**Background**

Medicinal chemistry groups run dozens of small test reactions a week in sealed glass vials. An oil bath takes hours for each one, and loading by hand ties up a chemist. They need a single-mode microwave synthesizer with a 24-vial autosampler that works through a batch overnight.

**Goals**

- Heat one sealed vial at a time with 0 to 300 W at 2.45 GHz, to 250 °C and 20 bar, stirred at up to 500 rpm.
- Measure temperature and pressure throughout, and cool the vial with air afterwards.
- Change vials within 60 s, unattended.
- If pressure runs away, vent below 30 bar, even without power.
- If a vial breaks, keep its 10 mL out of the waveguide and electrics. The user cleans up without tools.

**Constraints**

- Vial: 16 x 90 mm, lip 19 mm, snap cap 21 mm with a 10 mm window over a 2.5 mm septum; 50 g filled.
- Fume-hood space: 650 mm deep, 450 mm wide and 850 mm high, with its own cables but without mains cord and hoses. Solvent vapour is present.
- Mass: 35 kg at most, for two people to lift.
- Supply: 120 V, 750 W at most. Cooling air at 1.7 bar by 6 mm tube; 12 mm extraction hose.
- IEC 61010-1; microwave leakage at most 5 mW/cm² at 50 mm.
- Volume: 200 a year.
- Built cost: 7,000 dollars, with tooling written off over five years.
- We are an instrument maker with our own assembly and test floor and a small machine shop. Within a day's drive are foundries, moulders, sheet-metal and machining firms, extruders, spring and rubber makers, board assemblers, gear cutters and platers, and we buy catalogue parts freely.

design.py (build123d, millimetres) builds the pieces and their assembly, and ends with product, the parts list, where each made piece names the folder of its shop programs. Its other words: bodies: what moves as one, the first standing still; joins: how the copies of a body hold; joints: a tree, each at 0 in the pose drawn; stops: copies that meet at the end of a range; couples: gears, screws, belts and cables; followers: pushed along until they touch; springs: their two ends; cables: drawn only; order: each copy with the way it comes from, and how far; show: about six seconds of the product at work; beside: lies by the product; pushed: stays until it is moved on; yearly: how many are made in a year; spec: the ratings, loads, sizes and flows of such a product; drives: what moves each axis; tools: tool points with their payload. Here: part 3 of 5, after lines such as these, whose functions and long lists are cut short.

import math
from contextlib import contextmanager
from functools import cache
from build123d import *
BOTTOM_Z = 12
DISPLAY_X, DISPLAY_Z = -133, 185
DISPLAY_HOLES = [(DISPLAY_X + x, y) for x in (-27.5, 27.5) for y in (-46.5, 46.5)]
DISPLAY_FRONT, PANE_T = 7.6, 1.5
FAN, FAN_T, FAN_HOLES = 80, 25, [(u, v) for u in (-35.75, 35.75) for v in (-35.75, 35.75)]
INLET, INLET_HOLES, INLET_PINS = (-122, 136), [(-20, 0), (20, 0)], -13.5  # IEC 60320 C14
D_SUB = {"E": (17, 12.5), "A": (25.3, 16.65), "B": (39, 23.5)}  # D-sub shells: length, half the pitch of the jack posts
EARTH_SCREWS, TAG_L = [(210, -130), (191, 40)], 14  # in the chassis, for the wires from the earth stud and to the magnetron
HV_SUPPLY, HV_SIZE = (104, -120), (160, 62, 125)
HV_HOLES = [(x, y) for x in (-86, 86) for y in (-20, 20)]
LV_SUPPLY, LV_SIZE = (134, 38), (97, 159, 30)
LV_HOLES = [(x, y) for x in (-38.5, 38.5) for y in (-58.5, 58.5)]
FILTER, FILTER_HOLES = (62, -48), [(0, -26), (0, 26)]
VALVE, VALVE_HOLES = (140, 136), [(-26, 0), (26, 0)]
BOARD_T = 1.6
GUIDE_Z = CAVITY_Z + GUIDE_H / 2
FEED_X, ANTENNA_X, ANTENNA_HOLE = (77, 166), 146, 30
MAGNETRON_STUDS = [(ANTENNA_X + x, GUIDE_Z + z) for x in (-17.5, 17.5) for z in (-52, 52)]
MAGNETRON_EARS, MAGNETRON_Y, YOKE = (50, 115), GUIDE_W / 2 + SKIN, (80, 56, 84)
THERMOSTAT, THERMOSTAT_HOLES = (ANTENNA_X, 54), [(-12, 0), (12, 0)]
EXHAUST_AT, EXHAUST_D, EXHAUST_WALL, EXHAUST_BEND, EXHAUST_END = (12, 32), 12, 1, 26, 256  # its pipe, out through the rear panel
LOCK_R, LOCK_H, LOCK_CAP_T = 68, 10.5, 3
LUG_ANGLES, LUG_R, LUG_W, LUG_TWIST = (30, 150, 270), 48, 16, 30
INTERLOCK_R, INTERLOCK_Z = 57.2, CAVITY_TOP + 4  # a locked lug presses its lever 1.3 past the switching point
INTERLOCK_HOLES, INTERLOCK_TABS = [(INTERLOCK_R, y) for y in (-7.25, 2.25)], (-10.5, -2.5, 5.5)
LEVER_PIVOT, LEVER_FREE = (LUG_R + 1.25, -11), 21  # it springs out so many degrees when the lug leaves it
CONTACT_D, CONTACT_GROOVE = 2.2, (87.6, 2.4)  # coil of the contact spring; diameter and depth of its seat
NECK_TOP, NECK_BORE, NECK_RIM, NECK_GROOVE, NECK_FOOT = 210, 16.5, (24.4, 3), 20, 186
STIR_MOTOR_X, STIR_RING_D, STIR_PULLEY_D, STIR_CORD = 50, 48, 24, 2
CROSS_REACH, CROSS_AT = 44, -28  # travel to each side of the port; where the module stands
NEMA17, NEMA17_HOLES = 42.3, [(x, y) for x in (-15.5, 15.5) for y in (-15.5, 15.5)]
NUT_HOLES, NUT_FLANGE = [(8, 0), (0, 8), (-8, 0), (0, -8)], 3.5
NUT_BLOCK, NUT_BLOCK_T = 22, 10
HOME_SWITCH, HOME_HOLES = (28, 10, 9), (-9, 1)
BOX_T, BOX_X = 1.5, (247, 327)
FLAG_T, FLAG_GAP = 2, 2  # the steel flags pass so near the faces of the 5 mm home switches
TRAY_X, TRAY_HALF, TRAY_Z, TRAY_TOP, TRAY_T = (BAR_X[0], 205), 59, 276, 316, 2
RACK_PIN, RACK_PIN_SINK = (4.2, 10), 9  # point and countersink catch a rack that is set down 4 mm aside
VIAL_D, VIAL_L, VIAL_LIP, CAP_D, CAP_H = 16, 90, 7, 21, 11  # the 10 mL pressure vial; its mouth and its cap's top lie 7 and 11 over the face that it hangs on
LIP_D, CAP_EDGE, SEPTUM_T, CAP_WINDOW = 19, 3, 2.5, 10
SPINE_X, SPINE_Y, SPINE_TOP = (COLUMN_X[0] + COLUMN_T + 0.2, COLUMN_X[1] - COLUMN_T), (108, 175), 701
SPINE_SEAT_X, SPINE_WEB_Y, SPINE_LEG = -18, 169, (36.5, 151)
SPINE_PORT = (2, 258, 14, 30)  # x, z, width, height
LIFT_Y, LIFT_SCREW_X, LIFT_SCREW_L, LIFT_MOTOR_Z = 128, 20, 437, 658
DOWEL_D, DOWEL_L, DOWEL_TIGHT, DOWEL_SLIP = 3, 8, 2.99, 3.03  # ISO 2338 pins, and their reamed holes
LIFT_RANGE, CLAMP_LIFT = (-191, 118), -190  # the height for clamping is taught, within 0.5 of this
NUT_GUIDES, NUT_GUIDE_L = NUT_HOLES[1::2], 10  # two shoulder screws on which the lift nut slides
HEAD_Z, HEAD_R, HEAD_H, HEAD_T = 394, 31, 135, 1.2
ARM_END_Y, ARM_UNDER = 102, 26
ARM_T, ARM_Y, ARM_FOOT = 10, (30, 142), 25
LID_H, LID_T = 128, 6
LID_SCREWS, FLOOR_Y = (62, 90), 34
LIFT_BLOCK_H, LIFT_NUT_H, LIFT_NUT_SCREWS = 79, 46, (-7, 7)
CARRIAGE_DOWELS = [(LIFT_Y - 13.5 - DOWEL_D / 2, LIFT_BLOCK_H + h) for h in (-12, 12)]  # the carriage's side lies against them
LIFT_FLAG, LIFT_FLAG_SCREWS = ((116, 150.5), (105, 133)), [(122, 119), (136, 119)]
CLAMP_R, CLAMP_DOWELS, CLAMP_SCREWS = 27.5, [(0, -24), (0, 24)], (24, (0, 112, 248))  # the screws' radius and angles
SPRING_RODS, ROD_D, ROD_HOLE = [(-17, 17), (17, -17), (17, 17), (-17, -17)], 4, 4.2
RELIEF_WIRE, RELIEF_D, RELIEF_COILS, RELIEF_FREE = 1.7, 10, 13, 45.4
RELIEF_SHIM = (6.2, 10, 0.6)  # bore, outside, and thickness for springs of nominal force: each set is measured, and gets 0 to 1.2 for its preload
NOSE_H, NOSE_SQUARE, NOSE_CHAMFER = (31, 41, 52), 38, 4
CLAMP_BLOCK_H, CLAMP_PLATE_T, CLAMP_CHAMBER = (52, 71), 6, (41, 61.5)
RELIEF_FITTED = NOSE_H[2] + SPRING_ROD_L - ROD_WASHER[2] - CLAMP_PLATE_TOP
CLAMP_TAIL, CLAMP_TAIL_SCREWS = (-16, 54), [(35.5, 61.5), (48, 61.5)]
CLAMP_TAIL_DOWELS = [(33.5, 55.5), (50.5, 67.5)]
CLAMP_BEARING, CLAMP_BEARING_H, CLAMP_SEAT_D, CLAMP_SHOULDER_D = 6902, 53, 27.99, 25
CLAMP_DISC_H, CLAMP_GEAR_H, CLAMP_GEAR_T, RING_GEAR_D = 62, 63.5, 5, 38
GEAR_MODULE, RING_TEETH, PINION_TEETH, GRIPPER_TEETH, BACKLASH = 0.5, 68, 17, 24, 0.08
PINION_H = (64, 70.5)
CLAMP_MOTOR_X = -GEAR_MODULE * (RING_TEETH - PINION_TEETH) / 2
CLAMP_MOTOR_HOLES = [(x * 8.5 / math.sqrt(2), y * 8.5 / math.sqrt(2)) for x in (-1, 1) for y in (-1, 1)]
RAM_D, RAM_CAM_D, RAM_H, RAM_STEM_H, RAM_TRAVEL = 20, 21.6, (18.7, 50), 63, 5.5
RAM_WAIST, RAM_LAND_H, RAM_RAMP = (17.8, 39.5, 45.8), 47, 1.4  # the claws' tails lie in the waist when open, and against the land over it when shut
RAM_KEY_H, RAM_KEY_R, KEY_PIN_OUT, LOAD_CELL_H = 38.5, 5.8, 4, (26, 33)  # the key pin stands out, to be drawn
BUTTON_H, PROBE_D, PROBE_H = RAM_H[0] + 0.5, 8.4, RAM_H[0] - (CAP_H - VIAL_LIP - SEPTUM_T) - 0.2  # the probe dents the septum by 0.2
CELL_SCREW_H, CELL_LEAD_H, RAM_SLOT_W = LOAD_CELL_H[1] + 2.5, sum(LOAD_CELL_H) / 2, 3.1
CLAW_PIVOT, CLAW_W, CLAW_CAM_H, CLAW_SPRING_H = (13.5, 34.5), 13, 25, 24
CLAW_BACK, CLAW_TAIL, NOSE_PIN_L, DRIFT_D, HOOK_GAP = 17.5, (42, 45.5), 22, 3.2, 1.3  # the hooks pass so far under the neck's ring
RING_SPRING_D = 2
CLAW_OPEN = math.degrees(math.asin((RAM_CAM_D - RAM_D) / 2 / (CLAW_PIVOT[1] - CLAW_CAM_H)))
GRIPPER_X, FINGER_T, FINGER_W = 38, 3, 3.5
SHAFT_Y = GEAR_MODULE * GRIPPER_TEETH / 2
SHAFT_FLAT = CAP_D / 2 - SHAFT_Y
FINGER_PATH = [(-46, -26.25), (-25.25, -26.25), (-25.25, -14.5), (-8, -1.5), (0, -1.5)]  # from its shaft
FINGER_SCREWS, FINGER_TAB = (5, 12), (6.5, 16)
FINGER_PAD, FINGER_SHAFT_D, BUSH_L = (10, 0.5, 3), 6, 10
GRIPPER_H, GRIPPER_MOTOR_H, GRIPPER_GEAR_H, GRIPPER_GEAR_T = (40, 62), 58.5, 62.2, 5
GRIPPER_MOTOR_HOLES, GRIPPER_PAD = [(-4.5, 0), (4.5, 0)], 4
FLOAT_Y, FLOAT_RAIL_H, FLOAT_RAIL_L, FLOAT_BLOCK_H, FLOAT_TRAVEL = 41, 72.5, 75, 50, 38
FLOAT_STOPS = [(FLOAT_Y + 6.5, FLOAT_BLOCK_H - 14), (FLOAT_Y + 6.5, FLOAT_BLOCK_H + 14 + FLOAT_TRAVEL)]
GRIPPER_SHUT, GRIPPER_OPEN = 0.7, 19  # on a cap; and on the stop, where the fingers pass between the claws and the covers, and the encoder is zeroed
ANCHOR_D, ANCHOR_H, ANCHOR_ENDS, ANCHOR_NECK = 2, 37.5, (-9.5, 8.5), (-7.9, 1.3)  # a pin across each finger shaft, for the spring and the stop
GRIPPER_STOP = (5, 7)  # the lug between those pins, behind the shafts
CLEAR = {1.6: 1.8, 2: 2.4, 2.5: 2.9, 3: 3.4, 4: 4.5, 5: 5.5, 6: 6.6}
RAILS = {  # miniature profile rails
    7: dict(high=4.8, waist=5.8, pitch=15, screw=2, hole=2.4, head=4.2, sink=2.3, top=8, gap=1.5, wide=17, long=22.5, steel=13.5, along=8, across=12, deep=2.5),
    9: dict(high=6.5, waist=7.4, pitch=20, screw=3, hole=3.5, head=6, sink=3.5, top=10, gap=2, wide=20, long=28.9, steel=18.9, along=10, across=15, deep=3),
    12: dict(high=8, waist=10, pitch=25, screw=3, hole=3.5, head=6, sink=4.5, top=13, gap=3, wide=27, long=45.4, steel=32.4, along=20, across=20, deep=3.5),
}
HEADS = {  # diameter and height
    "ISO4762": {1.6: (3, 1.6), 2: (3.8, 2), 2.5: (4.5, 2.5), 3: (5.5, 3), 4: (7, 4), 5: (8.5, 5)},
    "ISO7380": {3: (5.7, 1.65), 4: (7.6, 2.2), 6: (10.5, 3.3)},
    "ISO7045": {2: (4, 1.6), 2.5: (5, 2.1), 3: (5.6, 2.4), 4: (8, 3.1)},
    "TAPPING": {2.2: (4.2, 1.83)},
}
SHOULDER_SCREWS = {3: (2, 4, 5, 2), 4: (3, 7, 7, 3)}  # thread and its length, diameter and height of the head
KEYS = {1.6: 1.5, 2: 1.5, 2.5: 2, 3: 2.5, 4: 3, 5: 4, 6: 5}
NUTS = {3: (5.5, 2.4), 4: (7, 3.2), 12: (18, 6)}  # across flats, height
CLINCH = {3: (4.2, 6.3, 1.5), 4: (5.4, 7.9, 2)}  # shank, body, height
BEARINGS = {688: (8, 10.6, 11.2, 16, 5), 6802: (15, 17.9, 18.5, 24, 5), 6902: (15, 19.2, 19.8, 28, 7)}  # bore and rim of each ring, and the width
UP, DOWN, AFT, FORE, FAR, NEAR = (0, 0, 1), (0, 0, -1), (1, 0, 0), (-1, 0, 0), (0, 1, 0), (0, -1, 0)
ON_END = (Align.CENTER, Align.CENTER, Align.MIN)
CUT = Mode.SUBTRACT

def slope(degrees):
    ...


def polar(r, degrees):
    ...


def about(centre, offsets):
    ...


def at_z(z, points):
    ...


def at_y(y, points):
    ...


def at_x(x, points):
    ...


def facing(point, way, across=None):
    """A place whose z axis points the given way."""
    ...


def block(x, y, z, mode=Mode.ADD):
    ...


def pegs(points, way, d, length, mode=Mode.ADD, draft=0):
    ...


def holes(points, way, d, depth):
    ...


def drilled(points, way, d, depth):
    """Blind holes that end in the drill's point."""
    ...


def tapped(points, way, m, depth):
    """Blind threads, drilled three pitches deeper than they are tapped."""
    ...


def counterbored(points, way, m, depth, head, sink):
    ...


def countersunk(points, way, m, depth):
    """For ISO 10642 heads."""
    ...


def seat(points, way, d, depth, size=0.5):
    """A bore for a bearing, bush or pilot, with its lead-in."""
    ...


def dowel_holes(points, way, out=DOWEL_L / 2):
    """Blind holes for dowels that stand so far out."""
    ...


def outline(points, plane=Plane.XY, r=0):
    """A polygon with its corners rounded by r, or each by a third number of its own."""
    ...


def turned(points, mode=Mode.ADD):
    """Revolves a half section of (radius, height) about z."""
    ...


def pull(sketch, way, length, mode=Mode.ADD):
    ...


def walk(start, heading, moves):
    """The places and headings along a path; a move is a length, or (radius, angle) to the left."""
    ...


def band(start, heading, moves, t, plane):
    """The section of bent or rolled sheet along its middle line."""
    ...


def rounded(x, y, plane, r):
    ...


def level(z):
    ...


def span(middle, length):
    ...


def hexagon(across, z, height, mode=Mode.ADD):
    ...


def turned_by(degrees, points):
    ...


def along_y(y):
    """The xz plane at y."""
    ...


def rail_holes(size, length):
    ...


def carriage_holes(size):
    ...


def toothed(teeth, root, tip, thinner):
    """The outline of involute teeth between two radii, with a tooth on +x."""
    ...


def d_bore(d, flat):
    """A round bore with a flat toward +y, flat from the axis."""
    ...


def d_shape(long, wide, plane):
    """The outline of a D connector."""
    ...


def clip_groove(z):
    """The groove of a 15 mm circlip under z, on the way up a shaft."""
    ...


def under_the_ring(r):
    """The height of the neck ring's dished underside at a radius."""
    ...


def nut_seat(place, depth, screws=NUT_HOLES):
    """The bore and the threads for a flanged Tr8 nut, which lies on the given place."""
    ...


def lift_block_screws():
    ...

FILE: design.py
def make_arm():
    (y0, y1), step, floor, side = ARM_Y, ARM_END_Y + 5, ARM_UNDER + LID_T, ARM_T / 2
    with BuildPart() as arm:
        corners = [(y0, floor), (step, floor, 4), (step, ARM_FOOT), (y1, ARM_FOOT), (y1, HEAD_H), (step, HEAD_H), (step, LID_H, 4), (y0, LID_H)]
        pull(outline(corners, Plane.YZ.offset(side), 1), FORE, ARM_T)
        pull(rounded((CLAMP_TAIL[1] + 6, ARM_END_Y - 4), (floor + 20, LID_H - 20), Plane.YZ.offset(side), 8), FORE, ARM_T, CUT)
        counterbored(at_x(side, lift_block_screws()), FORE, 3, ARM_T, 6.2, ARM_T / 2)
        countersunk([(-side, LIFT_Y + y, LIFT_NUT_H) for y in LIFT_NUT_SCREWS], AFT, 4, ARM_T)
        holes(at_x(side, CLAMP_TAIL_SCREWS), FORE, 4, ARM_T)
        dowel_holes(at_x(-side, CLAMP_TAIL_DOWELS + CARRIAGE_DOWELS), AFT)
        holes(at_x(side, FLOAT_STOPS + LIFT_FLAG_SCREWS), FORE, 3, ARM_T)
        tapped([(side, FLOAT_Y, FLOAT_RAIL_H + h) for h in rail_holes(7, FLOAT_RAIL_L)], FORE, 2, 5)
        tapped([(0, y, floor) for y in LID_SCREWS], UP, 4, 8)
        tapped([(0, y, LID_H) for y in LID_SCREWS], DOWN, 4, 8)
    return arm.part


def make_lift_flag():
    with BuildPart() as flag:
        pull(rounded(*LIFT_FLAG, Plane.YZ.offset(-ARM_T / 2), 2), FORE, FLAG_T)
        holes(at_x(-ARM_T / 2, LIFT_FLAG_SCREWS), FORE, CLEAR[3], FLAG_T)
    return flag.part


def lift_nut_place():
    return facing((LIFT_SCREW_X, LIFT_Y, LIFT_NUT_H - NUT_BLOCK_T / 2), DOWN)


def make_lift_nut_block():
    with BuildPart() as holder:
        pull(rounded((ARM_T / 2, LIFT_SCREW_X + NUT_BLOCK / 2), span(LIFT_Y, NUT_BLOCK), level(LIFT_NUT_H - NUT_BLOCK_T / 2), 1), UP, NUT_BLOCK_T)
        nut_seat(lift_nut_place(), NUT_BLOCK_T, screws=())
        tapped([(lift_nut_place() * Pos(*p)).position for p in NUT_GUIDES], UP, 2, 5)
        tapped([(ARM_T / 2, LIFT_Y + y, LIFT_NUT_H) for y in LIFT_NUT_SCREWS], AFT, 4, 7.5)
    return holder.part


# ---------------------------------------------------------------- clamp

def key_place():
    """Where the ram's key enters the nose, on a diagonal."""
    return facing((*polar((NOSE_SQUARE - NOSE_CHAMFER) / math.sqrt(2), 225), RAM_KEY_H), (*polar(1, 225), 0), UP)


def claw_pin_place(k):
    """Where a claw's pin enters the nose. Its hole goes right through, and the pins stop short of the corners where the holes cross, so that a drift drives each one out."""
    return Rot(0, 0, 90 * k) * facing((CLAW_PIVOT[0], NOSE_SQUARE / 2, CLAW_PIVOT[1]), FAR)


def drift_holes():
    """Both mouths of each claw pin's hole, and the way in."""
    ends = [(place, place * Pos(0, 0, -NOSE_SQUARE) * Rot(180, 0, 0)) for place in map(claw_pin_place, range(4))]
    return [(end.position, opposite(way_of(end))) for pair in ends for end in pair]


def clamp_screws():
    return [polar(CLAMP_SCREWS[0], angle) for angle in CLAMP_SCREWS[1]]


def make_clamp_nose():
    bottom, flange, top = NOSE_H
    with BuildPart() as nose:
        with BuildSketch(level(bottom)) as face:
            Rectangle(NOSE_SQUARE, NOSE_SQUARE)
            chamfer(face.vertices(), NOSE_CHAMFER)
        extrude(amount=flange - bottom)
        pegs([(0, 0, flange)], UP, 2 * CLAMP_R, top - flange)
        pegs([(0, 0, top)], UP, CLAMP_SEAT_D - 0.03, CLAMP_BEARING_H - top)
        with PolarLocations(0, 2, 0, 180):
            block(span(0, 4 * CLAMP_R), span(0, CLAW_W + 0.2), (bottom, CLAW_TAIL[1] + 1.5), CUT)
        holes([(0, 0, bottom)], UP, RAM_D + 0.02, top)
        holes([(0, 0, RAM_H[1])], UP, CLAMP_SHOULDER_D, top)
        tapped(at_z(top, SPRING_RODS), DOWN, 3, 8)
        for place in map(claw_pin_place, range(4)):
            holes([place.position], opposite(way_of(place)), DOWEL_TIGHT, NOSE_SQUARE)
        for mouth, way in drift_holes():
            drilled([mouth], way, DRIFT_D, (NOSE_SQUARE - NOSE_PIN_L) / 2)
        with Locations(key_place()):
            holes([(0, 0, 0)], DOWN, DOWEL_TIGHT, NOSE_PIN_L - KEY_PIN_OUT - 2)
    return nose.part


def hook_height(r):
    """The height of the shut hooks' faces at a radius: a cone like the neck ring's."""
    return under_the_ring(r) - HEAD_Z - CLAMP_LIFT - HOOK_GAP


def make_claw():
    """Drawn shut: its hook lies 1.3 under the neck's ring, and the slope of their faces draws it inward, with or without friction.
    The ram's cam opens it at the land, and the lowered ram stands behind its tail and locks it."""
    (r, h), land, lock, hook, back = CLAW_PIVOT, RAM_D / 2, RAM_D / 2 + 0.1, NECK_GROOVE / 2 + 0.5, CLAW_BACK
    throat, (tail, top) = NECK_RIM[0] / 2 + 1, CLAW_TAIL
    profile = outline([(hook + 1.2, -1.5), (back - 2, -1.5), (back, 2), (back, top), (lock, top), (lock, tail), (r - 3, tail - 2), (r - 3, CLAW_CAM_H + 4), (land, CLAW_CAM_H + 1), (land, CLAW_CAM_H),
                       (throat, CLAW_CAM_H - 4), (throat, 3), (hook, 3), (hook, -0.3)])
    with BuildPart() as claw:
        with BuildSketch(along_y(-CLAW_W / 2)):
            add(profile)
            with Locations((r, h)):
                Circle(DOWEL_SLIP / 2, mode=CUT)
            with Locations((back - 0.25, CLAW_SPRING_H)):
                Circle(RING_SPRING_D / 2 + 0.05, mode=CUT)
                Rectangle(3, RING_SPRING_D + 0.1, align=(Align.MIN, Align.CENTER), mode=CUT)
        extrude(amount=-CLAW_W)
        with BuildPart(mode=CUT):
            revolve(outline([(land, hook_height(land)), (back, hook_height(back)), (back, 4), (land, 4)], Plane.XZ).rotate(Axis.Z, 180), Axis.Z)
            block((0, throat), span(0, 2 * CLAW_W), (-2, 4), Mode.INTERSECT)
        fillet(claw.edges().sort_by_distance((throat, 0, hook_height(throat)))[0], 1.05)
    return claw.part


def make_ram():
    """Its foot presses the cap's crown, and so the septum, on the vial's rim; the relief springs set that force, which passes by the load cell."""
    (bottom, top), body, cam, (waist, low, high) = RAM_H, RAM_D / 2 - 0.02, RAM_CAM_D / 2, RAM_WAIST
    with BuildPart() as ram:
        turned([(0, bottom), (cam - 0.5, bottom), (cam, bottom + 0.5), (cam, CLAW_CAM_H), (body, CLAW_CAM_H + RAM_RAMP), (body, low), (waist / 2, low), (waist / 2, high), (body, RAM_LAND_H),
                (body, top - 0.3), (body - 0.3, top), (2.3, top), (2.3, top + 2), (3, top + 2), (3, RAM_STEM_H - 0.7), (2.3, RAM_STEM_H), (0, RAM_STEM_H)])  # M6 stem
        holes([(0, 0, bottom)], UP, 13.5, LOAD_CELL_H[1] - bottom)
        drilled([(0, 0, LOAD_CELL_H[1])], UP, 3.1, 5)
        holes([(0, 0, CELL_SCREW_H)], AFT, 3, RAM_D)
        with BuildSketch(Plane((0, 0, bottom), UP, NEAR)):  # the load cell slides in with its lead
            SlotCenterToCenter(2 * (CELL_LEAD_H - bottom), RAM_SLOT_W)
        extrude(amount=RAM_D, mode=CUT)
        with BuildSketch(Plane((-RAM_KEY_R, 0, RAM_KEY_H), UP, FORE)):
            with Locations((RAM_TRAVEL / 2, 0)):
                SlotCenterToCenter(RAM_TRAVEL, RAM_SLOT_W)
        extrude(amount=RAM_D / 2, mode=CUT)
    return ram.part


def make_button():
    """Its probe reaches through the cap's window and feels only the septum, 6.6 N a bar. Only its boss touches the load cell."""
    top, probe = LOAD_CELL_H[0], PROBE_D / 2
    with BuildPart() as button:
        turned([(0, PROBE_H), (probe - 0.5, PROBE_H), (probe, PROBE_H + 0.5), (probe, BUTTON_H), (6.4, BUTTON_H), (6.4, top - 0.5), (3, top - 0.5), (3, top), (0, top)])
        tapped([(0, 0, top)], DOWN, 3, 4.3)
    return button.part


def make_clamp_nut():
    """Its thread is packed with PFPE grease (friction 0.12): 640 N then take 340 of the 420 N mm that the motor gives here, and the thread still locks itself."""
    bottom, shoulder, disc, top = RAM_H[1] + 0.1, CLAMP_BEARING_H + BEARINGS[CLAMP_BEARING][-1], CLAMP_DISC_H, CLAMP_GEAR_H + CLAMP_GEAR_T
    with BuildPart() as nut:
        turned([(3, bottom), (7.1, bottom), (7.49, bottom + 0.4), *clip_groove(CLAMP_BEARING_H), (7.5, shoulder), (8.75, shoulder), (8.75, disc), (RING_GEAR_D / 2 + 1, disc),
                (RING_GEAR_D / 2 + 1, top), (RING_GEAR_D / 2, top), (RING_GEAR_D / 2, CLAMP_GEAR_H), (3, CLAMP_GEAR_H)])  # tapped M6
    return nut.part


def ring_gear_teeth():
    pitch = GEAR_MODULE * RING_TEETH / 2
    return toothed(RING_TEETH, pitch - 0.8 * GEAR_MODULE, pitch + 1.25 * GEAR_MODULE, -BACKLASH)


def make_ring_gear():
    rim = RING_GEAR_D / 2 + 0.04
    with BuildPart() as ring:
        turned([(0, 0), (rim - 0.3, 0), (rim, 0.3), (rim, CLAMP_GEAR_T), (0, CLAMP_GEAR_T)])
        pull(ring_gear_teeth(), UP, CLAMP_GEAR_T, CUT)
    return ring.part


def spur_gear(teeth, wide, bore):
    pitch = GEAR_MODULE * teeth / 2
    with BuildPart() as gear:
        pull(toothed(teeth, pitch - 1.25 * GEAR_MODULE, pitch + GEAR_MODULE, BACKLASH), UP, wide)
        pull(bore, UP, wide, CUT)
    return gear.part


def pinion_bore():
    """The flat carries the torque, and retaining compound holds the gear on."""
    return d_bore(4.05, 1.525)


def make_pinion():
    return spur_gear(PINION_TEETH, PINION_H[1] - PINION_H[0], pinion_bore())


def make_clamp_block():
    (bottom, top), (chamber, floor), (tail, end) = CLAMP_BLOCK_H, CLAMP_CHAMBER, CLAMP_TAIL
    with BuildPart() as body:
        with BuildSketch(level(bottom)) as face:
            Circle(CLAMP_R)
            add(rounded((tail, -ARM_T / 2), (0, end), Plane.XY, 1))
            fillet([face.vertices().sort_by_distance((x, CLAMP_R - 3, 0))[0] for x in (tail, -ARM_T / 2)], 3)
        extrude(amount=top - bottom)
        holes([(0, 0, top)], DOWN, chamber, top - floor)
        seat([(0, 0, bottom)], UP, CLAMP_SEAT_D, CLAMP_BEARING_H + BEARINGS[CLAMP_BEARING][-1] - bottom, 0.3)  # seat of a 6902 bearing
        holes([(0, 0, bottom)], UP, CLAMP_SHOULDER_D, top)
        holes(at_z(bottom, SPRING_RODS), UP, ROD_HOLE, top)
        tapped(at_z(top, clamp_screws()), DOWN, 3, 7)
        drilled(at_z(top, CLAMP_DOWELS), DOWN, DOWEL_TIGHT, 5.5)
        counterbored(at_x(tail, CLAMP_TAIL_SCREWS), AFT, 4, 12, 7.5, 4.2)
        holes(at_x(tail, CLAMP_TAIL_DOWELS), AFT, DOWEL_SLIP, -ARM_T / 2 - tail)
    return body.part


def make_clamp_plate():
    bottom, motor = CLAMP_BLOCK_H[1], (CLAMP_MOTOR_X, 0)
    with BuildPart() as plate:
        pegs([(0, 0, bottom)], UP, 2 * CLAMP_R, CLAMP_PLATE_T)
        holes(at_z(bottom, [motor]), UP, 8, CLAMP_PLATE_T)
        seat(at_z(bottom + CLAMP_PLATE_T, [motor]), DOWN, 12.05, 2.2, 0.3)
        counterbored(at_z(bottom, about(motor, CLAMP_MOTOR_HOLES)), UP, 2.5, CLAMP_PLATE_T, 5.5, 2.7)  # DIN 974-1
        holes(at_z(bottom, clamp_screws()), UP, CLEAR[3], CLAMP_PLATE_T)
        holes(at_z(bottom, CLAMP_DOWELS), UP, DOWEL_SLIP, CLAMP_PLATE_T)
        holes(at_z(bottom, SPRING_RODS), UP, CLEAR[ROD_D], CLAMP_PLATE_T)
    return plate.part


def make_relief_spring():
    with BuildPart() as spring:
        Cylinder(RELIEF_D / 2, RELIEF_FITTED - RELIEF_SHIM[2], align=ON_END)
        Hole(RELIEF_D / 2 - RELIEF_WIRE)
    return spring.part


# ---------------------------------------------------------------- gripper

def float_block_screws():
    return [(FLOAT_Y + across, FLOAT_BLOCK_H + along) for along, across in carriage_holes(7)]


def make_gripper_block():
    (bottom, top), pad, (x0, x1), motor = GRIPPER_H, ARM_T / 2 + RAILS[7]["top"], span(GRIPPER_X, 16), (GRIPPER_X, 3 * SHAFT_Y)
    web, end, shafts = FLOAT_Y - 10.5, FLOAT_Y + RAILS[7]["wide"] / 2, [(GRIPPER_X, -SHAFT_Y), (GRIPPER_X, SHAFT_Y)]
    lug = SHAFT_Y - GRIPPER_STOP[1] * slope(GRIPPER_OPEN) - ANCHOR_D / 2 / math.cos(math.radians(GRIPPER_OPEN))
    with BuildPart() as body:
        corners = [(x0, -2 * SHAFT_Y), (x1, -2 * SHAFT_Y, 3), (x1, web), (pad + GRIPPER_PAD, web, 2.6), (pad + GRIPPER_PAD, end), (pad, end), (pad, web - 5), (x0, web - 5, 2.6)]
        pull(outline(corners, level(bottom), 1), UP, top - bottom)
        block((x0 - 1, x1), span(motor[1], 10.6), (bottom, GRIPPER_MOTOR_H), CUT)
        block([GRIPPER_X + x for x in GRIPPER_STOP], (-lug, lug), (ANCHOR_H - 2, bottom))
        holes(at_z(bottom, shafts), UP, FINGER_SHAFT_D + 1, top - bottom)
        seat(at_z(top, shafts), DOWN, 8.99, 2 * BUSH_L, 0.3)  # two bushes each, pressed down to the shoulder
        holes(at_z(top, [motor]), DOWN, 4.05, 5)
        counterbored(at_z(top, about(motor, GRIPPER_MOTOR_HOLES)), DOWN, 1.6, 5, 3.3, 1.8)
        holes(at_x(pad, float_block_screws()), AFT, CLEAR[2], GRIPPER_PAD)
    return body.part


def make_finger_shaft():
    """Its flats face +y."""
    low, top, bottom, journal = GRIPPER_H[0], GRIPPER_GEAR_H + GRIPPER_GEAR_T, 0, FINGER_SHAFT_D / 2 - 0.015
    with BuildPart() as shaft:
        turned([(0, bottom), (5.2, bottom), (5.5, bottom + 0.3), (5.5, low), (journal, low), (journal, GRIPPER_GEAR_H), (1.5, GRIPPER_GEAR_H), (1.5, top - 0.3), (1.2, top), (0, top)])
        block((-6, 6), (SHAFT_FLAT, 6), (bottom, FINGER_TAB[1]), CUT)
        block((-2, 2), (1, 2), (GRIPPER_GEAR_H, top), CUT)
        holes([(0, 6, h) for h in FINGER_SCREWS], NEAR, 2.5, 12)
        holes([(6, 0, ANCHOR_H)], FORE, ANCHOR_D - 0.01, 12)
    return shaft.part


def make_finger():
    line = [Vector(p) for p in FINGER_PATH]
    legs = [b - a for a, b in zip(line, line[1:])]
    headings = [math.degrees(math.atan2(leg.Y, leg.X)) for leg in legs]
    turns = [0] + [b - a for a, b in zip(headings, headings[1:])] + [0]
    moves = []
    for k, leg in enumerate(legs):
        moves += [(FINGER_W, turns[k])] * (k > 0) + [leg.length - FINGER_W * (slope(abs(turns[k]) / 2) + slope(abs(turns[k + 1]) / 2))]
    face = along_y(-FINGER_T / 2)
    with BuildPart() as finger:
        pull(band(line[0], headings[0], moves, FINGER_W, face), FAR, FINGER_T)
        pull(rounded(span(0, FINGER_TAB[0]), (line[-1].Y - FINGER_W / 2, FINGER_TAB[1]), face, 1), FAR, FINGER_T)
        holes([(0, -FINGER_T / 2, h) for h in FINGER_SCREWS], FAR, CLEAR[2.5], FINGER_T)
    return finger.part


def gripper_gear_bore():
    """Its flat lies a quarter pitch off a tooth, so that two gears mesh with their flats back to back."""
    return d_bore(3.05, 1.025).rotate(Axis.Z, -90 / GRIPPER_TEETH)


def make_gripper_gear():
    return spur_gear(GRIPPER_TEETH, GRIPPER_GEAR_T, gripper_gear_bore())


# ---------------------------------------------------------------- standard parts

def make_screw(standard, d, length):
    with BuildPart() as screw:
        shank = [(0, -length), (0.38 * d, -length), (d / 2, 0.12 * d - length)]
        if standard == "ISO4026":
            turned([*shank, (d / 2, 0), (0, 0)])
            hexagon(d / 2, -d / 2, d, CUT)
        elif standard == "ISO10642":
            turned([*shank, (d / 2, -0.62 * d), (1.12 * d, 0), (0, 0)])
            hexagon(KEYS[d] * 0.8, -d / 2, d, CUT)
        else:
            wide, high = HEADS[standard][d]
            crown = [(wide / 2, high, high / 10)] if standard == "ISO4762" else [(wide / 2, 0.55 * high, 0.45 * high), (0.27 * wide, high)]
            turned([*shank, (d / 2, 0), (wide / 2, 0), *crown, (0, high)])
            if standard in ("ISO4762", "ISO7380"):
                hexagon(KEYS[d] * (1 if standard == "ISO4762" else 0.8), 0.4 * high, high, CUT)
            else:
                block(span(0, wide / 2), span(0, wide / 9), (0.4 * high, high), CUT)
                block(span(0, wide / 9), span(0, wide / 2), (0.4 * high, high), CUT)
    return screw.part


def make_shoulder_screw(d, length):
    """Its shoulder's end lies at z = 0."""
    m, long, wide, high = SHOULDER_SCREWS[d]
    with BuildPart() as screw:
        turned([(0, -long), (0.38 * m, -long), (m / 2, 0.12 * m - long), (m / 2, 0), (d / 2, 0), (d / 2, length), (wide / 2, length), (wide / 2, length + high, high / 10), (0, length + high)])
        hexagon(KEYS[m], length + 0.4 * high, high, CUT)
    return screw.part


def make_o_ring(bore, cord):
    """Drawn free."""
    with BuildPart() as ring:
        Torus((bore + cord) / 2, cord / 2)
    return ring.part


def make_weld_bend():
    with BuildPart() as bend:
        with BuildSketch():
            Circle(EXHAUST_D / 2)
            Circle(EXHAUST_D / 2 - EXHAUST_WALL, mode=CUT)
        revolve(axis=Axis((EXHAUST_BEND, 0, 0), NEAR), revolution_arc=90)
    return bend.part


def make_nut(d):
    with BuildPart() as nut:
        hexagon(NUTS[d][0], 0, NUTS[d][1])
        Hole(d / 2)
    return nut.part


def make_ring(bore, *steps):
    """A turned part from (diameter, from, to) steps."""
    with BuildPart() as ring:
        for d, start, end in steps:
            pegs([(0, 0, start)], UP, d, end - start)
        if bore:
            Hole(bore / 2)
    return ring.part


def make_clinch_nut(d):
    return make_ring(d, (CLINCH[d][0], -0.9, 0), (CLINCH[d][1], 0, CLINCH[d][2]))


def make_bearing_ring(number, outer):
    bore, rim = BEARINGS[number][2:4] if outer else BEARINGS[number][:2]
    with BuildPart() as ring:
        add(make_ring(bore, (rim, 0, BEARINGS[number][-1])))
        chamfer(ring.edges().filter_by(GeomType.CIRCLE).group_by(SortBy.RADIUS)[-1 if outer else 0], 0.3)
    return ring.part


def make_pin(d, length):
    with BuildPart() as pin:
        Cylinder(d / 2, length, align=ON_END)
        chamfer(pin.edges().filter_by(GeomType.CIRCLE), d / 10)
    return pin.part


def make_rack_pin():
    """Its knurl bites into the tray, and its collar lies in the rack's countersink."""
    (d, long), knurl, collar = RACK_PIN, RACK_PIN[0] / 2 + 0.04, TRAY_T + 0.8
    with BuildPart() as pin:
        turned([(0, 0), (knurl - 0.3, 0), (knurl, 0.3), (knurl, TRAY_T), (3, TRAY_T), (3, collar), (d / 2, collar), (d / 2, long - 2.5), (0.4, long), (0, long)])
    return pin.part


def make_anchor_pin():
    (start, end), (neck, d), r = ANCHOR_ENDS, ANCHOR_NECK, ANCHOR_D / 2
    with BuildPart() as pin:
        turned([(0, start), (r, start), (r, neck - 0.6), (d / 2, neck - 0.6), (d / 2, neck + 0.6), (r, neck + 0.6), (r, end - 0.2), (r - 0.2, end), (0, end)])
    return pin.part


def make_gripper_spring():
    """Drawn hooked on, 2.3 longer than free; it draws the fingers together with 0.7 to 1.6 N and takes the play out of all the gears."""
    loop = SHAFT_Y + ANCHOR_NECK[1] / 2 - 1.2
    with BuildPart() as spring:
        pegs([(0, 1.3 - loop, 0)], FAR, 3, 2 * (loop - 1.3))
        holes([(0, 1.3 - loop, 0)], FAR, 2.4, 2 * (loop - 1.3))
        for d, mode in ((3, Mode.ADD), (2.4, CUT)):
            pegs([(-0.15, side * loop, 0) for side in (-1, 1)], AFT, d, 0.3, mode)
    return spring.part


def make_circlip():
    with BuildPart() as clip:
        with BuildSketch():
            with Locations((0.4, 0)):
                Circle(8.95)
            with Locations((-8.6, 0)):
                RectangleRounded(4, 7.5, 1.5)
            Circle(7.15, mode=CUT)
            Rectangle(12, 1, align=(Align.MAX, Align.CENTER), mode=CUT)
            with Locations((-8.9, -2), (-8.9, 2)):
                Circle(0.85, mode=CUT)
        extrude(amount=-1)
    return clip.part


def make_spacer(length):
    with BuildPart() as spacer:
        hexagon(5.5, 0, length)
        pegs([(0, 0, 0)], DOWN, 3, 5)
        holes([(0, 0, length)], DOWN, 3, min(length - 0.8, 7))
    return spacer.part


def make_bumper(d):
    with BuildPart() as bumper:
        turned([(0, 0), (d / 2, 0), (0.42 * d, -3), (0, -3)])
    return bumper.part


def make_foot():
    with BuildPart() as foot:
        turned([(2.15, 0), (10, 0), (9, -BOTTOM_Z, 1.5), (4.5, -BOTTOM_Z), (4.5, -3.4), (2.15, -3.4)])
    return foot.part


def make_grommet(hole, bore):
    return make_ring(bore, (hole + 2.5, -BOX_T - 1.5, -BOX_T), (hole, -BOX_T, 0), (hole + 2.5, 0, 1.5))


def make_column_grommet():
    _, _, wide, high = SPINE_PORT
    web = SPINE_Y[1] - SPINE_WEB_Y
    with BuildPart() as grommet:
        for rim, start, length in ((0, -web, web), (2, 0, 1), (2, -web - 1, 1)):
            with BuildSketch(level(start)):
                SlotOverall(high + rim, wide + rim, rotation=90)
            extrude(amount=length)
        Hole(2.6)
    return grommet.part


def make_gland():
    with BuildPart() as gland:
        hexagon(19, 0, 3.5)
        hexagon(19, 4.5, 11)
        turned([(0, -8), (8, -8), (8, 15.5), (9.3, 15.5), (9.3, 23, 3.5), (0, 23)])
        Hole(5.1)
    return gland.part


def make_finger_pad():
    with BuildPart() as pad:
        Box(*FINGER_PAD)
    return pad.part


def make_tie(d):
    with BuildPart() as tie:
        add(make_ring(0, (d + 2, 0, 2.5)))
        block(span(0, 4), (0, d / 2 + 4), (0, 2.5))
        Hole(d / 2)
    return tie.part


def make_cable_clip():
    with BuildPart() as clip:
        Box(13, 13, 1, align=ON_END)
        block(span(0, 4), span(0, 6), (0, 3))
        pegs([(0, -3, 5)], FAR, 7.4, 6)
        holes([(0, -3, 5)], FAR, 5, 6)
    return clip.part


def make_earth_tag():
    with BuildPart() as tag:
        with BuildSketch():
            Circle(4)
            add(rounded(span(0, 4), (0, TAG_L), Plane.XY, 0))
            Circle(2.15, mode=CUT)
        extrude(amount=0.8)
    return tag.part


def make_toothed_washer():
    with BuildPart() as washer:
        with BuildSketch():
            Circle(3.1)
            with PolarLocations(3.3, 8):
                Rectangle(1.4, 1.3)
            Circle(2.15, mode=CUT)
        extrude(amount=0.5)
    return washer.part


def make_p_clip():
    with BuildPart() as clip:
        with BuildSketch():
            Circle(8.8)
            add(rounded((0, 20), (6.8, 8.8), Plane.XY, 0))
            Circle(7, mode=CUT)
        extrude(amount=6, both=True)
        holes([(14.5, 9, 0)], NEAR, 5.3, 3)
    return clip.part


# ---------------------------------------------------------------- bought units

def rail_bar(size, length, play):
    r = RAILS[size]
    wide, waist, high = size / 2 + play, r["waist"] / 2 + play, r["high"]
    half = [(wide, -play), (wide, 0.45 * high), (waist, 0.58 * high), (waist, 0.68 * high), (wide, 0.8 * high), (wide, high + play)]
    return outline(half + [(-y, z) for y, z in half[::-1]], Plane.YZ.offset(-length / 2))


def make_rail(size, length):
    r = RAILS[size]
    with BuildPart() as rail:
        pull(rail_bar(size, length, 0), AFT, length)
        seats = [(x, 0, r["high"]) for x in rail_holes(size, length)]
        holes(seats, DOWN, r["hole"], r["high"])
        holes(seats, DOWN, r["head"], r["sink"])
    return rail.part


def make_carriage(size):
    r = RAILS[size]
    with BuildPart() as carriage:
        block(span(0, r["steel"]), span(0, r["wide"]), (r["gap"], r["top"]))
        block(span(0, r["long"]), span(0, r["wide"] - 0.6), (r["gap"], r["top"] - 0.4))
        pull(rail_bar(size, r["long"], 0.15), AFT, r["long"], CUT)
        holes(at_z(r["top"], carriage_holes(size)), DOWN, r["screw"], r["deep"])
    return carriage.part


def make_stepper(side, long, screws, m, deep, shaft):
    """Its face lies at z = 0, and its leads plug in at -y."""
    with BuildPart() as motor:
        for corner, start, end in ((side / 7, -long, 0), (side / 10, -8, 0), (side / 10, -long, 9 - long)):
            with BuildSketch(level(start)) as face:
                Rectangle(side, side)
                chamfer(face.vertices(), corner)
            extrude(amount=end - start)
        pegs([(0, 0, 0)], UP, 22, 2)
        holes([(0, 0, 2)], DOWN, shaft + 0.1, 12)
        holes(at_z(0, screws), DOWN, m, deep)
        block((-7, 7), (-side / 2, 5 - side / 2), (2.5 - long, 7.5 - long), CUT)
    return motor.part


def make_lead_screw(length):
    with BuildPart() as screw:
        turned([(0, -9.95), (4, -9.95), (4, length - 0.8), (3.2, length), (0, length)])
    return screw.part


def make_lead_nut():
    with BuildPart() as nut:
        add(make_ring(8, (10.2, -10, 5), (22, 0, NUT_FLANGE)))
        holes(at_z(0, NUT_HOLES), UP, 3.5, NUT_FLANGE)
    return nut.part


def make_motor_shaft(d, inside, length, flat, flat_length):
    """Its flat faces +y."""
    with BuildPart() as shaft:
        pegs([(0, 0, -inside)], UP, d, inside + length)
        block((-d, d), (flat, d), (length - flat_length, length), CUT)
    return shaft.part


def make_clamp_motor():
    with BuildPart() as motor:
        add(make_ring(0, (12, 0, 2), (22, -19, 0), (21.6, -50.1, -19)))
        holes([(0, 0, 2)], DOWN, 4.1, 8)
        holes(at_z(0, CLAMP_MOTOR_HOLES), DOWN, 2.5, 4)
    return motor.part


def make_gripper_motor():
    with BuildPart() as motor:
        pegs([(0, 0, -24)], UP, 12, 15)
        block((-7, 7), (-5, 5), (-24, 0), Mode.INTERSECT)
        block((-6, 6), (-5, 5), (-9, 0))
        block((-6, 6), (-5, 5), (-25.5, -24))
        pegs([(0, 0, -32)], UP, 9, 6.5)
        pegs([(0, 0, 0)], UP, 4, 0.8)
        holes([(0, 0, 0.8)], DOWN, 3.06, 4.8)
        holes(at_z(0, GRIPPER_MOTOR_HOLES), DOWN, 1.6, 1.8)
    return motor.part


def make_home_switch():
    long, wide, high = HOME_SWITCH
    with BuildPart() as switch:
        pull(rounded(span(0, long), span(0, wide), Plane.XY, 1), UP, high)
        counterbored([(x, 0, high) for x in HOME_HOLES], DOWN, 3, high, 6, 3.5)
    return switch.part

def make_interlock():
    """Its case where it stands at the lock ring, with its plunger pressed in by the lever."""
    foot, middle = INTERLOCK_R + 2.9, INTERLOCK_Z + 3.2
    with BuildPart() as switch:
        block((foot - 10.2, foot), (-12.4, 7.4), (INTERLOCK_Z, INTERLOCK_Z + 6.4))
        block((LEVER_PIVOT[0] - 0.8, foot), span(LEVER_PIVOT[1], 2), span(middle, 5.4))
        block((LUG_R, foot - 10.2), span(LEVER_PIVOT[1], 2), span(middle, 3.7), CUT)
        holes([(*LEVER_PIVOT, INTERLOCK_Z)], UP, 0.86, 7)
        pegs([(LEVER_PIVOT[0] + 0.15, -5, middle)], AFT, 2, 2)
        for y in INTERLOCK_TABS:
            block((foot, foot + 3.5), span(y, 0.5), span(middle, 2))
        holes(at_z(INTERLOCK_Z, INTERLOCK_HOLES), UP, 2.35, 7)
    return switch.part


def make_interlock_lever():
    (x, y), middle = LEVER_PIVOT, INTERLOCK_Z + 3.2
    with BuildPart() as lever:
        pegs([(*polar(LUG_R + 1.3, 5.2), middle - 1.8)], UP, 2.6, 3.6)
        block((x + 0.15, LOCK_R), (y, LUG_W), span(middle, 4), CUT)
        block(span(x, 0.3), (y, 4), span(middle, 3.6))
        pegs([(x, y, middle - 2.7)], UP, 0.8, 5.4)
    return lever.part


def make_magnetron():
    (long, deep, high), plate = YOKE, MAGNETRON_Y + 1.5
    with BuildPart() as tube:
        pull(rounded(span(ANTENNA_X, MAGNETRON_EARS[0]), span(GUIDE_Z, MAGNETRON_EARS[1]), along_y(MAGNETRON_Y), 4), FAR, 1.5)
        block(span(ANTENNA_X, long), (plate, plate + deep), span(GUIDE_Z, high))
        block(span(ANTENNA_X, long), (plate + 2, plate + deep - 2), span(GUIDE_Z, high - 10), CUT)
        for k in range(6):
            block(span(ANTENNA_X, long - 4), span(plate + 15.5 + 5 * k, 0.8), span(GUIDE_Z, high - 10))
        pegs([(ANTENNA_X, plate, GUIDE_Z)], FAR, 36, deep)
        pegs(at_y(plate + 2, [(ANTENNA_X, GUIDE_Z)]) + at_y(plate + deep - 12, [(ANTENNA_X, GUIDE_Z)]), FAR, 56, 10)
        pull(rounded(span(ANTENNA_X, 68), span(GUIDE_Z, 68), along_y(plate + deep), 5), FAR, 36)
        block((ANTENNA_X - 50, ANTENNA_X), span(plate + deep + 18, 20), span(GUIDE_Z, 30))
        pegs([(ANTENNA_X, MAGNETRON_Y, GUIDE_Z)], NEAR, 16, 28)
        holes(at_y(MAGNETRON_Y, MAGNETRON_STUDS), FAR, CLEAR[4], 1.5)
        holes(at_z(GUIDE_Z - high / 2, about(THERMOSTAT, THERMOSTAT_HOLES)), UP, 3, 5)
    return tube.part


def make_thermostat():
    with BuildPart() as switch:
        with BuildSketch():
            SlotOverall(31, 7)
            Circle(9)
        extrude(amount=0.8)
        pegs([(0, 0, 0)], UP, 16, 12)
        for y in (-4.5, 4.5):
            block(span(0, 6.3), span(y, 0.8), (12, 20))
        holes(at_z(0, THERMOSTAT_HOLES), UP, CLEAR[3], 1)
    return switch.part


def make_hv_supply():
    long, wide, high = HV_SIZE
    with BuildPart() as supply:
        pull(rounded(span(0, long + 24), span(0, wide - 6), Plane.XY, 3), UP, 2)
        block((-long / 2, 25), span(0, wide), (2, 95))  # transformer
        pull(rounded((-58, 3), (20, high), along_y(-wide / 2), 10), FAR, wide)
        block((25, long / 2), span(0, wide - 6), (2, 110))  # capacitor, rectifier and bleed resistor
        holes(at_z(0, HV_HOLES), UP, CLEAR[4], 2)
    return supply.part


def make_lv_supply():
    wide, long, high = LV_SIZE
    with BuildPart() as supply:
        Box(wide, long, high, align=ON_END)
        block((-wide / 2 + 8, wide / 2 - 8), (-long / 2, 14 - long / 2), (16, high), CUT)  # terminal strip
        holes(at_z(0, LV_HOLES), UP, 3, 3)
    return supply.part


def make_filter():
    with BuildPart() as case:
        pull(rounded(span(0, 16), span(0, 62), Plane.XY, 5), UP, 1)
        pull(rounded(span(0, 40), span(0, 40), Plane.XY, 3), UP, 30)
        holes(at_z(0, FILTER_HOLES), UP, CLEAR[4], 1)
    return case.part


def make_valve():
    with BuildPart() as valve:
        pull(rounded(span(0, 62), span(0, 18), Plane.XY, 3), UP, 2)
        block(span(0, 24), span(0, 20), (0, 26))
        pull(rounded(span(0, 28), span(0, 22), level(26), 4), UP, 30)
        pegs([(-20, 0, 15)], AFT, 11, 40)
        for side, way in ((-20, AFT), (20, FORE)):
            holes([(side, 0, 15)], way, 6.1, 14)
        holes(at_z(0, VALVE_HOLES), UP, CLEAR[4], 2)
    return valve.part


def make_fan():
    with BuildPart() as fan:
        for z in (0, FAN_T - 4):
            pull(rounded(span(0, FAN), span(0, FAN), level(z), 4), UP, 4)
        pegs([(0, 0, 0)], UP, FAN - 0.6, FAN_T)
        pegs(at_z(0, FAN_HOLES), UP, 7.6, FAN_T)
        holes([(0, 0, 0)], UP, 76.4, FAN_T)
        holes(at_z(0, FAN_HOLES), UP, 4.3, FAN_T)
        pegs([(0, 0, 0)], UP, 35, FAN_T - 2)
        with PolarLocations(0, 4, 45):
            block((16, 39), (-1.5, 1.5), (0, 2.5))
        with PolarLocations(0, 7):
            with Locations(Location((25, 0, 13), (48, 0, 0))):
                Box(22, 17, 1.2)
    return fan.part


def make_inlet():
    with BuildPart() as inlet:
        pull(outline([(-15.5, -26), (15.5, -26), (26, 0, 8), (15.5, 26), (-15.5, 26), (-26, 0, 8)], r=2), UP, 3)
        pull(rounded(span(0, 27), span(0, 47), Plane.XY, 1), DOWN, 24)
        for x, y in ((-7, -15), (0, -10), (7, -15)):
            block(span(x, 0.8), span(y, 4.8), (-32, -24))
        pull(mains_socket(0), DOWN, 15, CUT)
        block(span(0, 19), span(14, 12), (3, 6))  # rocker
        countersunk(at_z(3, INLET_HOLES), DOWN, 3, 3)
    return inlet.part


def mains_socket(tight):
    """IEC 60320 C13 and C14."""
    x, y = 12 + tight, 8 + tight
    return outline(about((0, INLET_PINS), [(-x, -y), (x, -y), (x, y - 5), (x - 5, y), (5 - x, y), (-x, y - 5)]), level(3), 1)


def make_mains_plug():
    with BuildPart() as plug:
        pull(mains_socket(0.015), DOWN, 15)
        pull(rounded(span(0, 27), span(INLET_PINS, 19), level(3), 3), UP, 19)
        pegs([(0, INLET_PINS, 22)], UP, 15, 12.5, draft=4)
    return plug.part


def make_wall_plug():
    with BuildPart() as plug:
        pull(rounded((-32, 0), span(0, 26), Plane.XY, 4), UP, 22)
        pegs([(0, 0, 11)], AFT, 14, 16, draft=6)
        for y in (-6.35, 6.35):  # NEMA 5-15
            block((-48, -32), span(y, 1.5), span(14, 6.35))
        pegs([(-32, 0, 4)], FORE, 4.8, 19)
    return plug.part


def make_d_socket(shell):
    long, posts = D_SUB[shell]
    with BuildPart() as socket:
        pull(rounded(span(0, 2 * posts + 6), span(0, 12.5), Plane.XY, 1), UP, 1)
        pull(d_shape(long, 8.4, Plane.XY), UP, 7)
        pull(d_shape(long + 2, 10.4, Plane.XY), DOWN, 6)
        pull(d_shape(long - 1.2, 7.2, level(1.5)), UP, 6, CUT)
        holes([(-posts, 0, 0), (posts, 0, 0)], UP, 3.2, 1)
    return socket.part


def make_d_plug(shell):
    long, posts = D_SUB[shell]
    half = posts + 3
    with BuildPart() as plug:
        pull(d_shape(long - 1.17, 7.23, level(1.5)), UP, 6)
        pull(outline([(-half, 7), (half, 7), (half, 20), (half - 8, 42), (8 - half, 42), (-half, 20)], along_y(-8), 1), FAR, 16)
        pegs([(0, 0, 42)], UP, 13, 13.5, draft=4)
        pegs([(-posts, 0, 20), (posts, 0, 20)], UP, 5.5, 20)  # thumb screws
        for y in (-8, 8):
            block(span(0, 2 * half - 8), span(y, 5), span(38, 4), CUT)
    return plug.part


def make_round_socket():
    with BuildPart() as socket:
        add(make_ring(0, (12, -10, 0), (15, 0, 2)))  # M12 x 1
        holes([(0, 0, 2)], DOWN, 9, 8)
    return socket.part


def make_round_plug():
    with BuildPart() as plug:
        turned([(0, -6), (4.5, -6), (4.5, 2), (9.5, 2), (9.5, 5), (6.8, 21, 1), (0, 21)])
    return plug.part


def make_air_inlet():
    with BuildPart() as fitting:
        hexagon(15, 0, 5)
        add(make_ring(0, (12, -16, 0), (11, 5, 12)))  # M12 x 1
        Hole(3.05)
    return fitting.part


def make_air_fitting():
    with BuildPart() as fitting:
        hexagon(10, 0, 14)
        add(make_ring(0, (5, -4, 0), (10, 14, 19)))
        Hole(1.25)
        holes([(0, 0, 19)], DOWN, 6.1, 14)
    return fitting.part


def make_ir_sensor():
    with BuildPart() as sensor:
        hexagon(14, -5, 5)
        add(make_ring(0, (12, -18, 8)))  # M12 x 1
        holes([(0, 0, 8)], DOWN, 8, 1)
    return sensor.part


def make_display():
    with BuildPart() as display:
        block(span(0, 60), span(0, 98), (-BOARD_T, 0))
        block(span(0, 39.5), span(0, 96.8), (0, DISPLAY_FRONT))
        holes([(x - DISPLAY_X, y, 0) for x, y in DISPLAY_HOLES], DOWN, 3, BOARD_T)
    return display.part


def make_load_cell():
    high = LOAD_CELL_H[1] - LOAD_CELL_H[0]
    return make_ring(0, (13, 0, high), (3, -3.5, high + 4))


def make_belt():
    big, small = STIR_RING_D / 2, STIR_PULLEY_D / 2
    lean = math.degrees(math.asin((big - small) / STIR_MOTOR_X))
    run = STIR_MOTOR_X * math.cos(math.radians(lean))
    return cord(polar(big, 90 - lean), 180 - lean, [(big, 180 + 2 * lean), run, (small, 180 - 2 * lean), run], STIR_CORD)


def cord(start, heading, moves, d):
    """A closed round cord along a path."""
    marks = walk(start, heading, moves)
    with BuildPart() as loop:
        for (place, way), move in zip(marks, moves):
            with BuildSketch(Plane(place, UP, (*polar(1, way), 0))):
                Circle(d / 2)
            if isinstance(move, tuple):
                revolve(axis=Axis(place + Vector(polar(move[0], way + 90)), UP), revolution_arc=move[1])
            else:
                extrude(amount=move)
    return loop.part


def make_contact_spring():
    """Drawn free: the attenuator squeezes its coils by 0.4."""
    with BuildPart() as spring:
        Torus((CONTACT_GROOVE[0] - CONTACT_D) / 2, CONTACT_D / 2, align=ON_END)
    return spring.part


def spring_seat():
    """Radius and height of the ring spring in the open claws."""
    return about(CLAW_PIVOT, turned_by(CLAW_OPEN, [(CLAW_BACK - 0.25 - CLAW_PIVOT[0], CLAW_SPRING_H - CLAW_PIVOT[1])]))[0]


def make_ring_spring():
    r, bend = spring_seat()[0], 2
    diagonal = (r - CLAW_W / 2 - bend) * math.sqrt(2)
    return cord((r, -CLAW_W / 2), 90, [CLAW_W, (bend, 45), diagonal, (bend, 45)] * 4, RING_SPRING_D)


def make_vial():
    """Its lip has a flange, which carries it in the rack and in the neck, and over that a bead for the cap."""
    r, lip, top = VIAL_D / 2, LIP_D / 2, VIAL_LIP
    with BuildPart() as vial:
        turned([(0, top - VIAL_L), (r, top - VIAL_L, r - 0.2), (r, 0), (lip, 0), (lip, 2), (lip - 0.5, 2), (lip - 0.5, top - 2), (lip, top - 2), (lip, top), (r - 1.8, top),
                (r - 1.8, top - VIAL_L + 1.8, r - 2), (0, top - VIAL_L + 1.8)])
    return vial.part


def make_stir_bar():
    """Where it lies in the vial."""
    with BuildPart() as bar:
        with Locations((0, 0, VIAL_LIP - VIAL_L + 4.75)):
            Cylinder(1.5, 10, rotation=(0, 90, 0))
        fillet(bar.edges().filter_by(GeomType.CIRCLE), 1.45)
    return bar.part


def make_cap():
    """Its edge stays clear of the glass flange when the septum is squeezed. When the clamp's relief springs yield, the septum lifts, and the vapour leaves by the vents."""
    lip, crown = LIP_D / 2, VIAL_LIP + SEPTUM_T
    with BuildPart() as cap:
        turned([(lip - 0.4, CAP_EDGE), (CAP_D / 2, CAP_EDGE), (CAP_D / 2, CAP_H, 1.2), (CAP_WINDOW / 2, CAP_H), (CAP_WINDOW / 2, crown), (lip, crown), (lip, VIAL_LIP - 2), (lip - 0.4, VIAL_LIP - 2)])
        with PolarLocations(CAP_D / 2, 4, 45):
            block((-1.5, 1), span(0, 2.4), (VIAL_LIP - 1, VIAL_LIP + 2), CUT)  # vents
    return cap.part


def make_septum():
    return make_ring(0, (LIP_D - 0.1, VIAL_LIP, VIAL_LIP + SEPTUM_T))


# ---------------------------------------------------------------- where each copy stands, in the order of assembly
# Set screws, and all screws of the sampler and the stirrer, go in with medium thread lock. None goes on the screws in the shells, whose plastic it cracks.

HERE, MODULE, HEAD = Location(), Pos(0, CROSS_AT, 0), Pos(0, 0, HEAD_Z)
PLACES, BODIES, JOINS, STEPS = {}, {"base": []}, [], [[]]
FRAMES = [HERE]
SCREW_KINDS = {"Cap screw": "ISO4762", "Button screw": "ISO7380", "Pan screw": "ISO7045", "Countersunk screw": "ISO10642", "Set screw": "ISO4026"}


def stand(name, places=HERE, body="base", **joins):
    """Lists copies of a piece on a body and returns their names; press="Deck-1" joins each of them to that copy."""
    names = []
    for place in places if isinstance(places, list) else [places]:
        PLACES.setdefault(name, []).append(FRAMES[-1] * place)
        names.append(f"{name}-{len(PLACES[name])}")
    BODIES.setdefault(body, []).extend(names)
    JOINS.extend([copy, other, kind] for kind, other in joins.items() for copy in names)
    return names


def step(copies, way=UP, travel=100, **how):
    STEPS[-1].append({"put": copies, **({} if "path" in how else {"from": [round(v, 4) for v in way], "travel": travel}), **how})
    return copies


def put(name, places=HERE, way=UP, body="base", travel=100, **joins):
    return step(stand(name, places, body, **joins), way, travel)


def fix(name, points, way, body="base", travel=40, **joins):
    """Screws, nuts and the like, which come from the way that their z axis points."""
    return put(name, [facing(p, way) for p in points], way, body, travel, **joins)


@contextmanager
def group(name, way=UP, frame=None, travel=200, **how):
    """What is built aside and then goes in as one."""
    STEPS.append([])
    FRAMES.append(frame or FRAMES[-1])
    yield
    FRAMES.pop()
    steps = STEPS.pop()
    STEPS[-1].append({"group": name, "steps": steps})
    step(["@" + name], way, travel, **how)


def on(place, points):
    return [tuple((place * Pos(*p)).position) for p in points]


def way_of(place):
    return tuple(Plane(place).z_dir)


def opposite(way):
    return tuple(-v for v in way)


def lay_rail(name, size, length, place, body, screw):
    r = RAILS[size]
    put(name, place, way_of(place), body)
    fix(screw, on(place, [(x, 0, r["high"] - r["sink"]) for x in rail_holes(size, length)]), way_of(place), body)


def lay_nut(name, place, body):
    put(name, place, way_of(place), body)
    fix("Cap screw M3x10", on(place, at_z(NUT_FLANGE, NUT_HOLES)), way_of(place), body)


def lay_stepper(axis, length, place, body, screw, grip):
    step(stand(f"{axis} motor", place, body) + stand(f"{axis} screw", place, f"{axis.lower()} screw"), opposite(way_of(place)), length + 10)
    fix(screw, on(place, at_z(grip, NEMA17_HOLES)), way_of(place), body)


def lay_home_switch(place, body):
    put("Home switch", place, way_of(place), body, 30)
    fix("Cap screw M3x10", on(place, [(x, 0, HOME_SWITCH[2] - 3.5) for x in HOME_HOLES]), way_of(place), body)


def lay_bearing(number, place, way, inner, outer):
    """inner and outer: the body of each ring, and the copy that it is pressed on or in."""
    rings = [stand(f"Bearing {number} {ring}", place, body, press=piece) for ring, (body, piece) in (("inner", inner), ("outer", outer))]
    step(rings[0] + rings[1], way)


def lay_dowels(points, way, body, piece, out=DOWEL_L / 2):
    fix("Dowel", [Vector(p) + Vector(way) * (out - DOWEL_L) for p in points], way, body, press=piece)


def lay_earth_tag(place, fastener):
    put("Earth tag", place, way_of(place), travel=40)
    for name, rise in (("Toothed washer", 0.8), (fastener, 1.3)):
        fix(name, on(place, [(0, 0, rise)]), way_of(place))
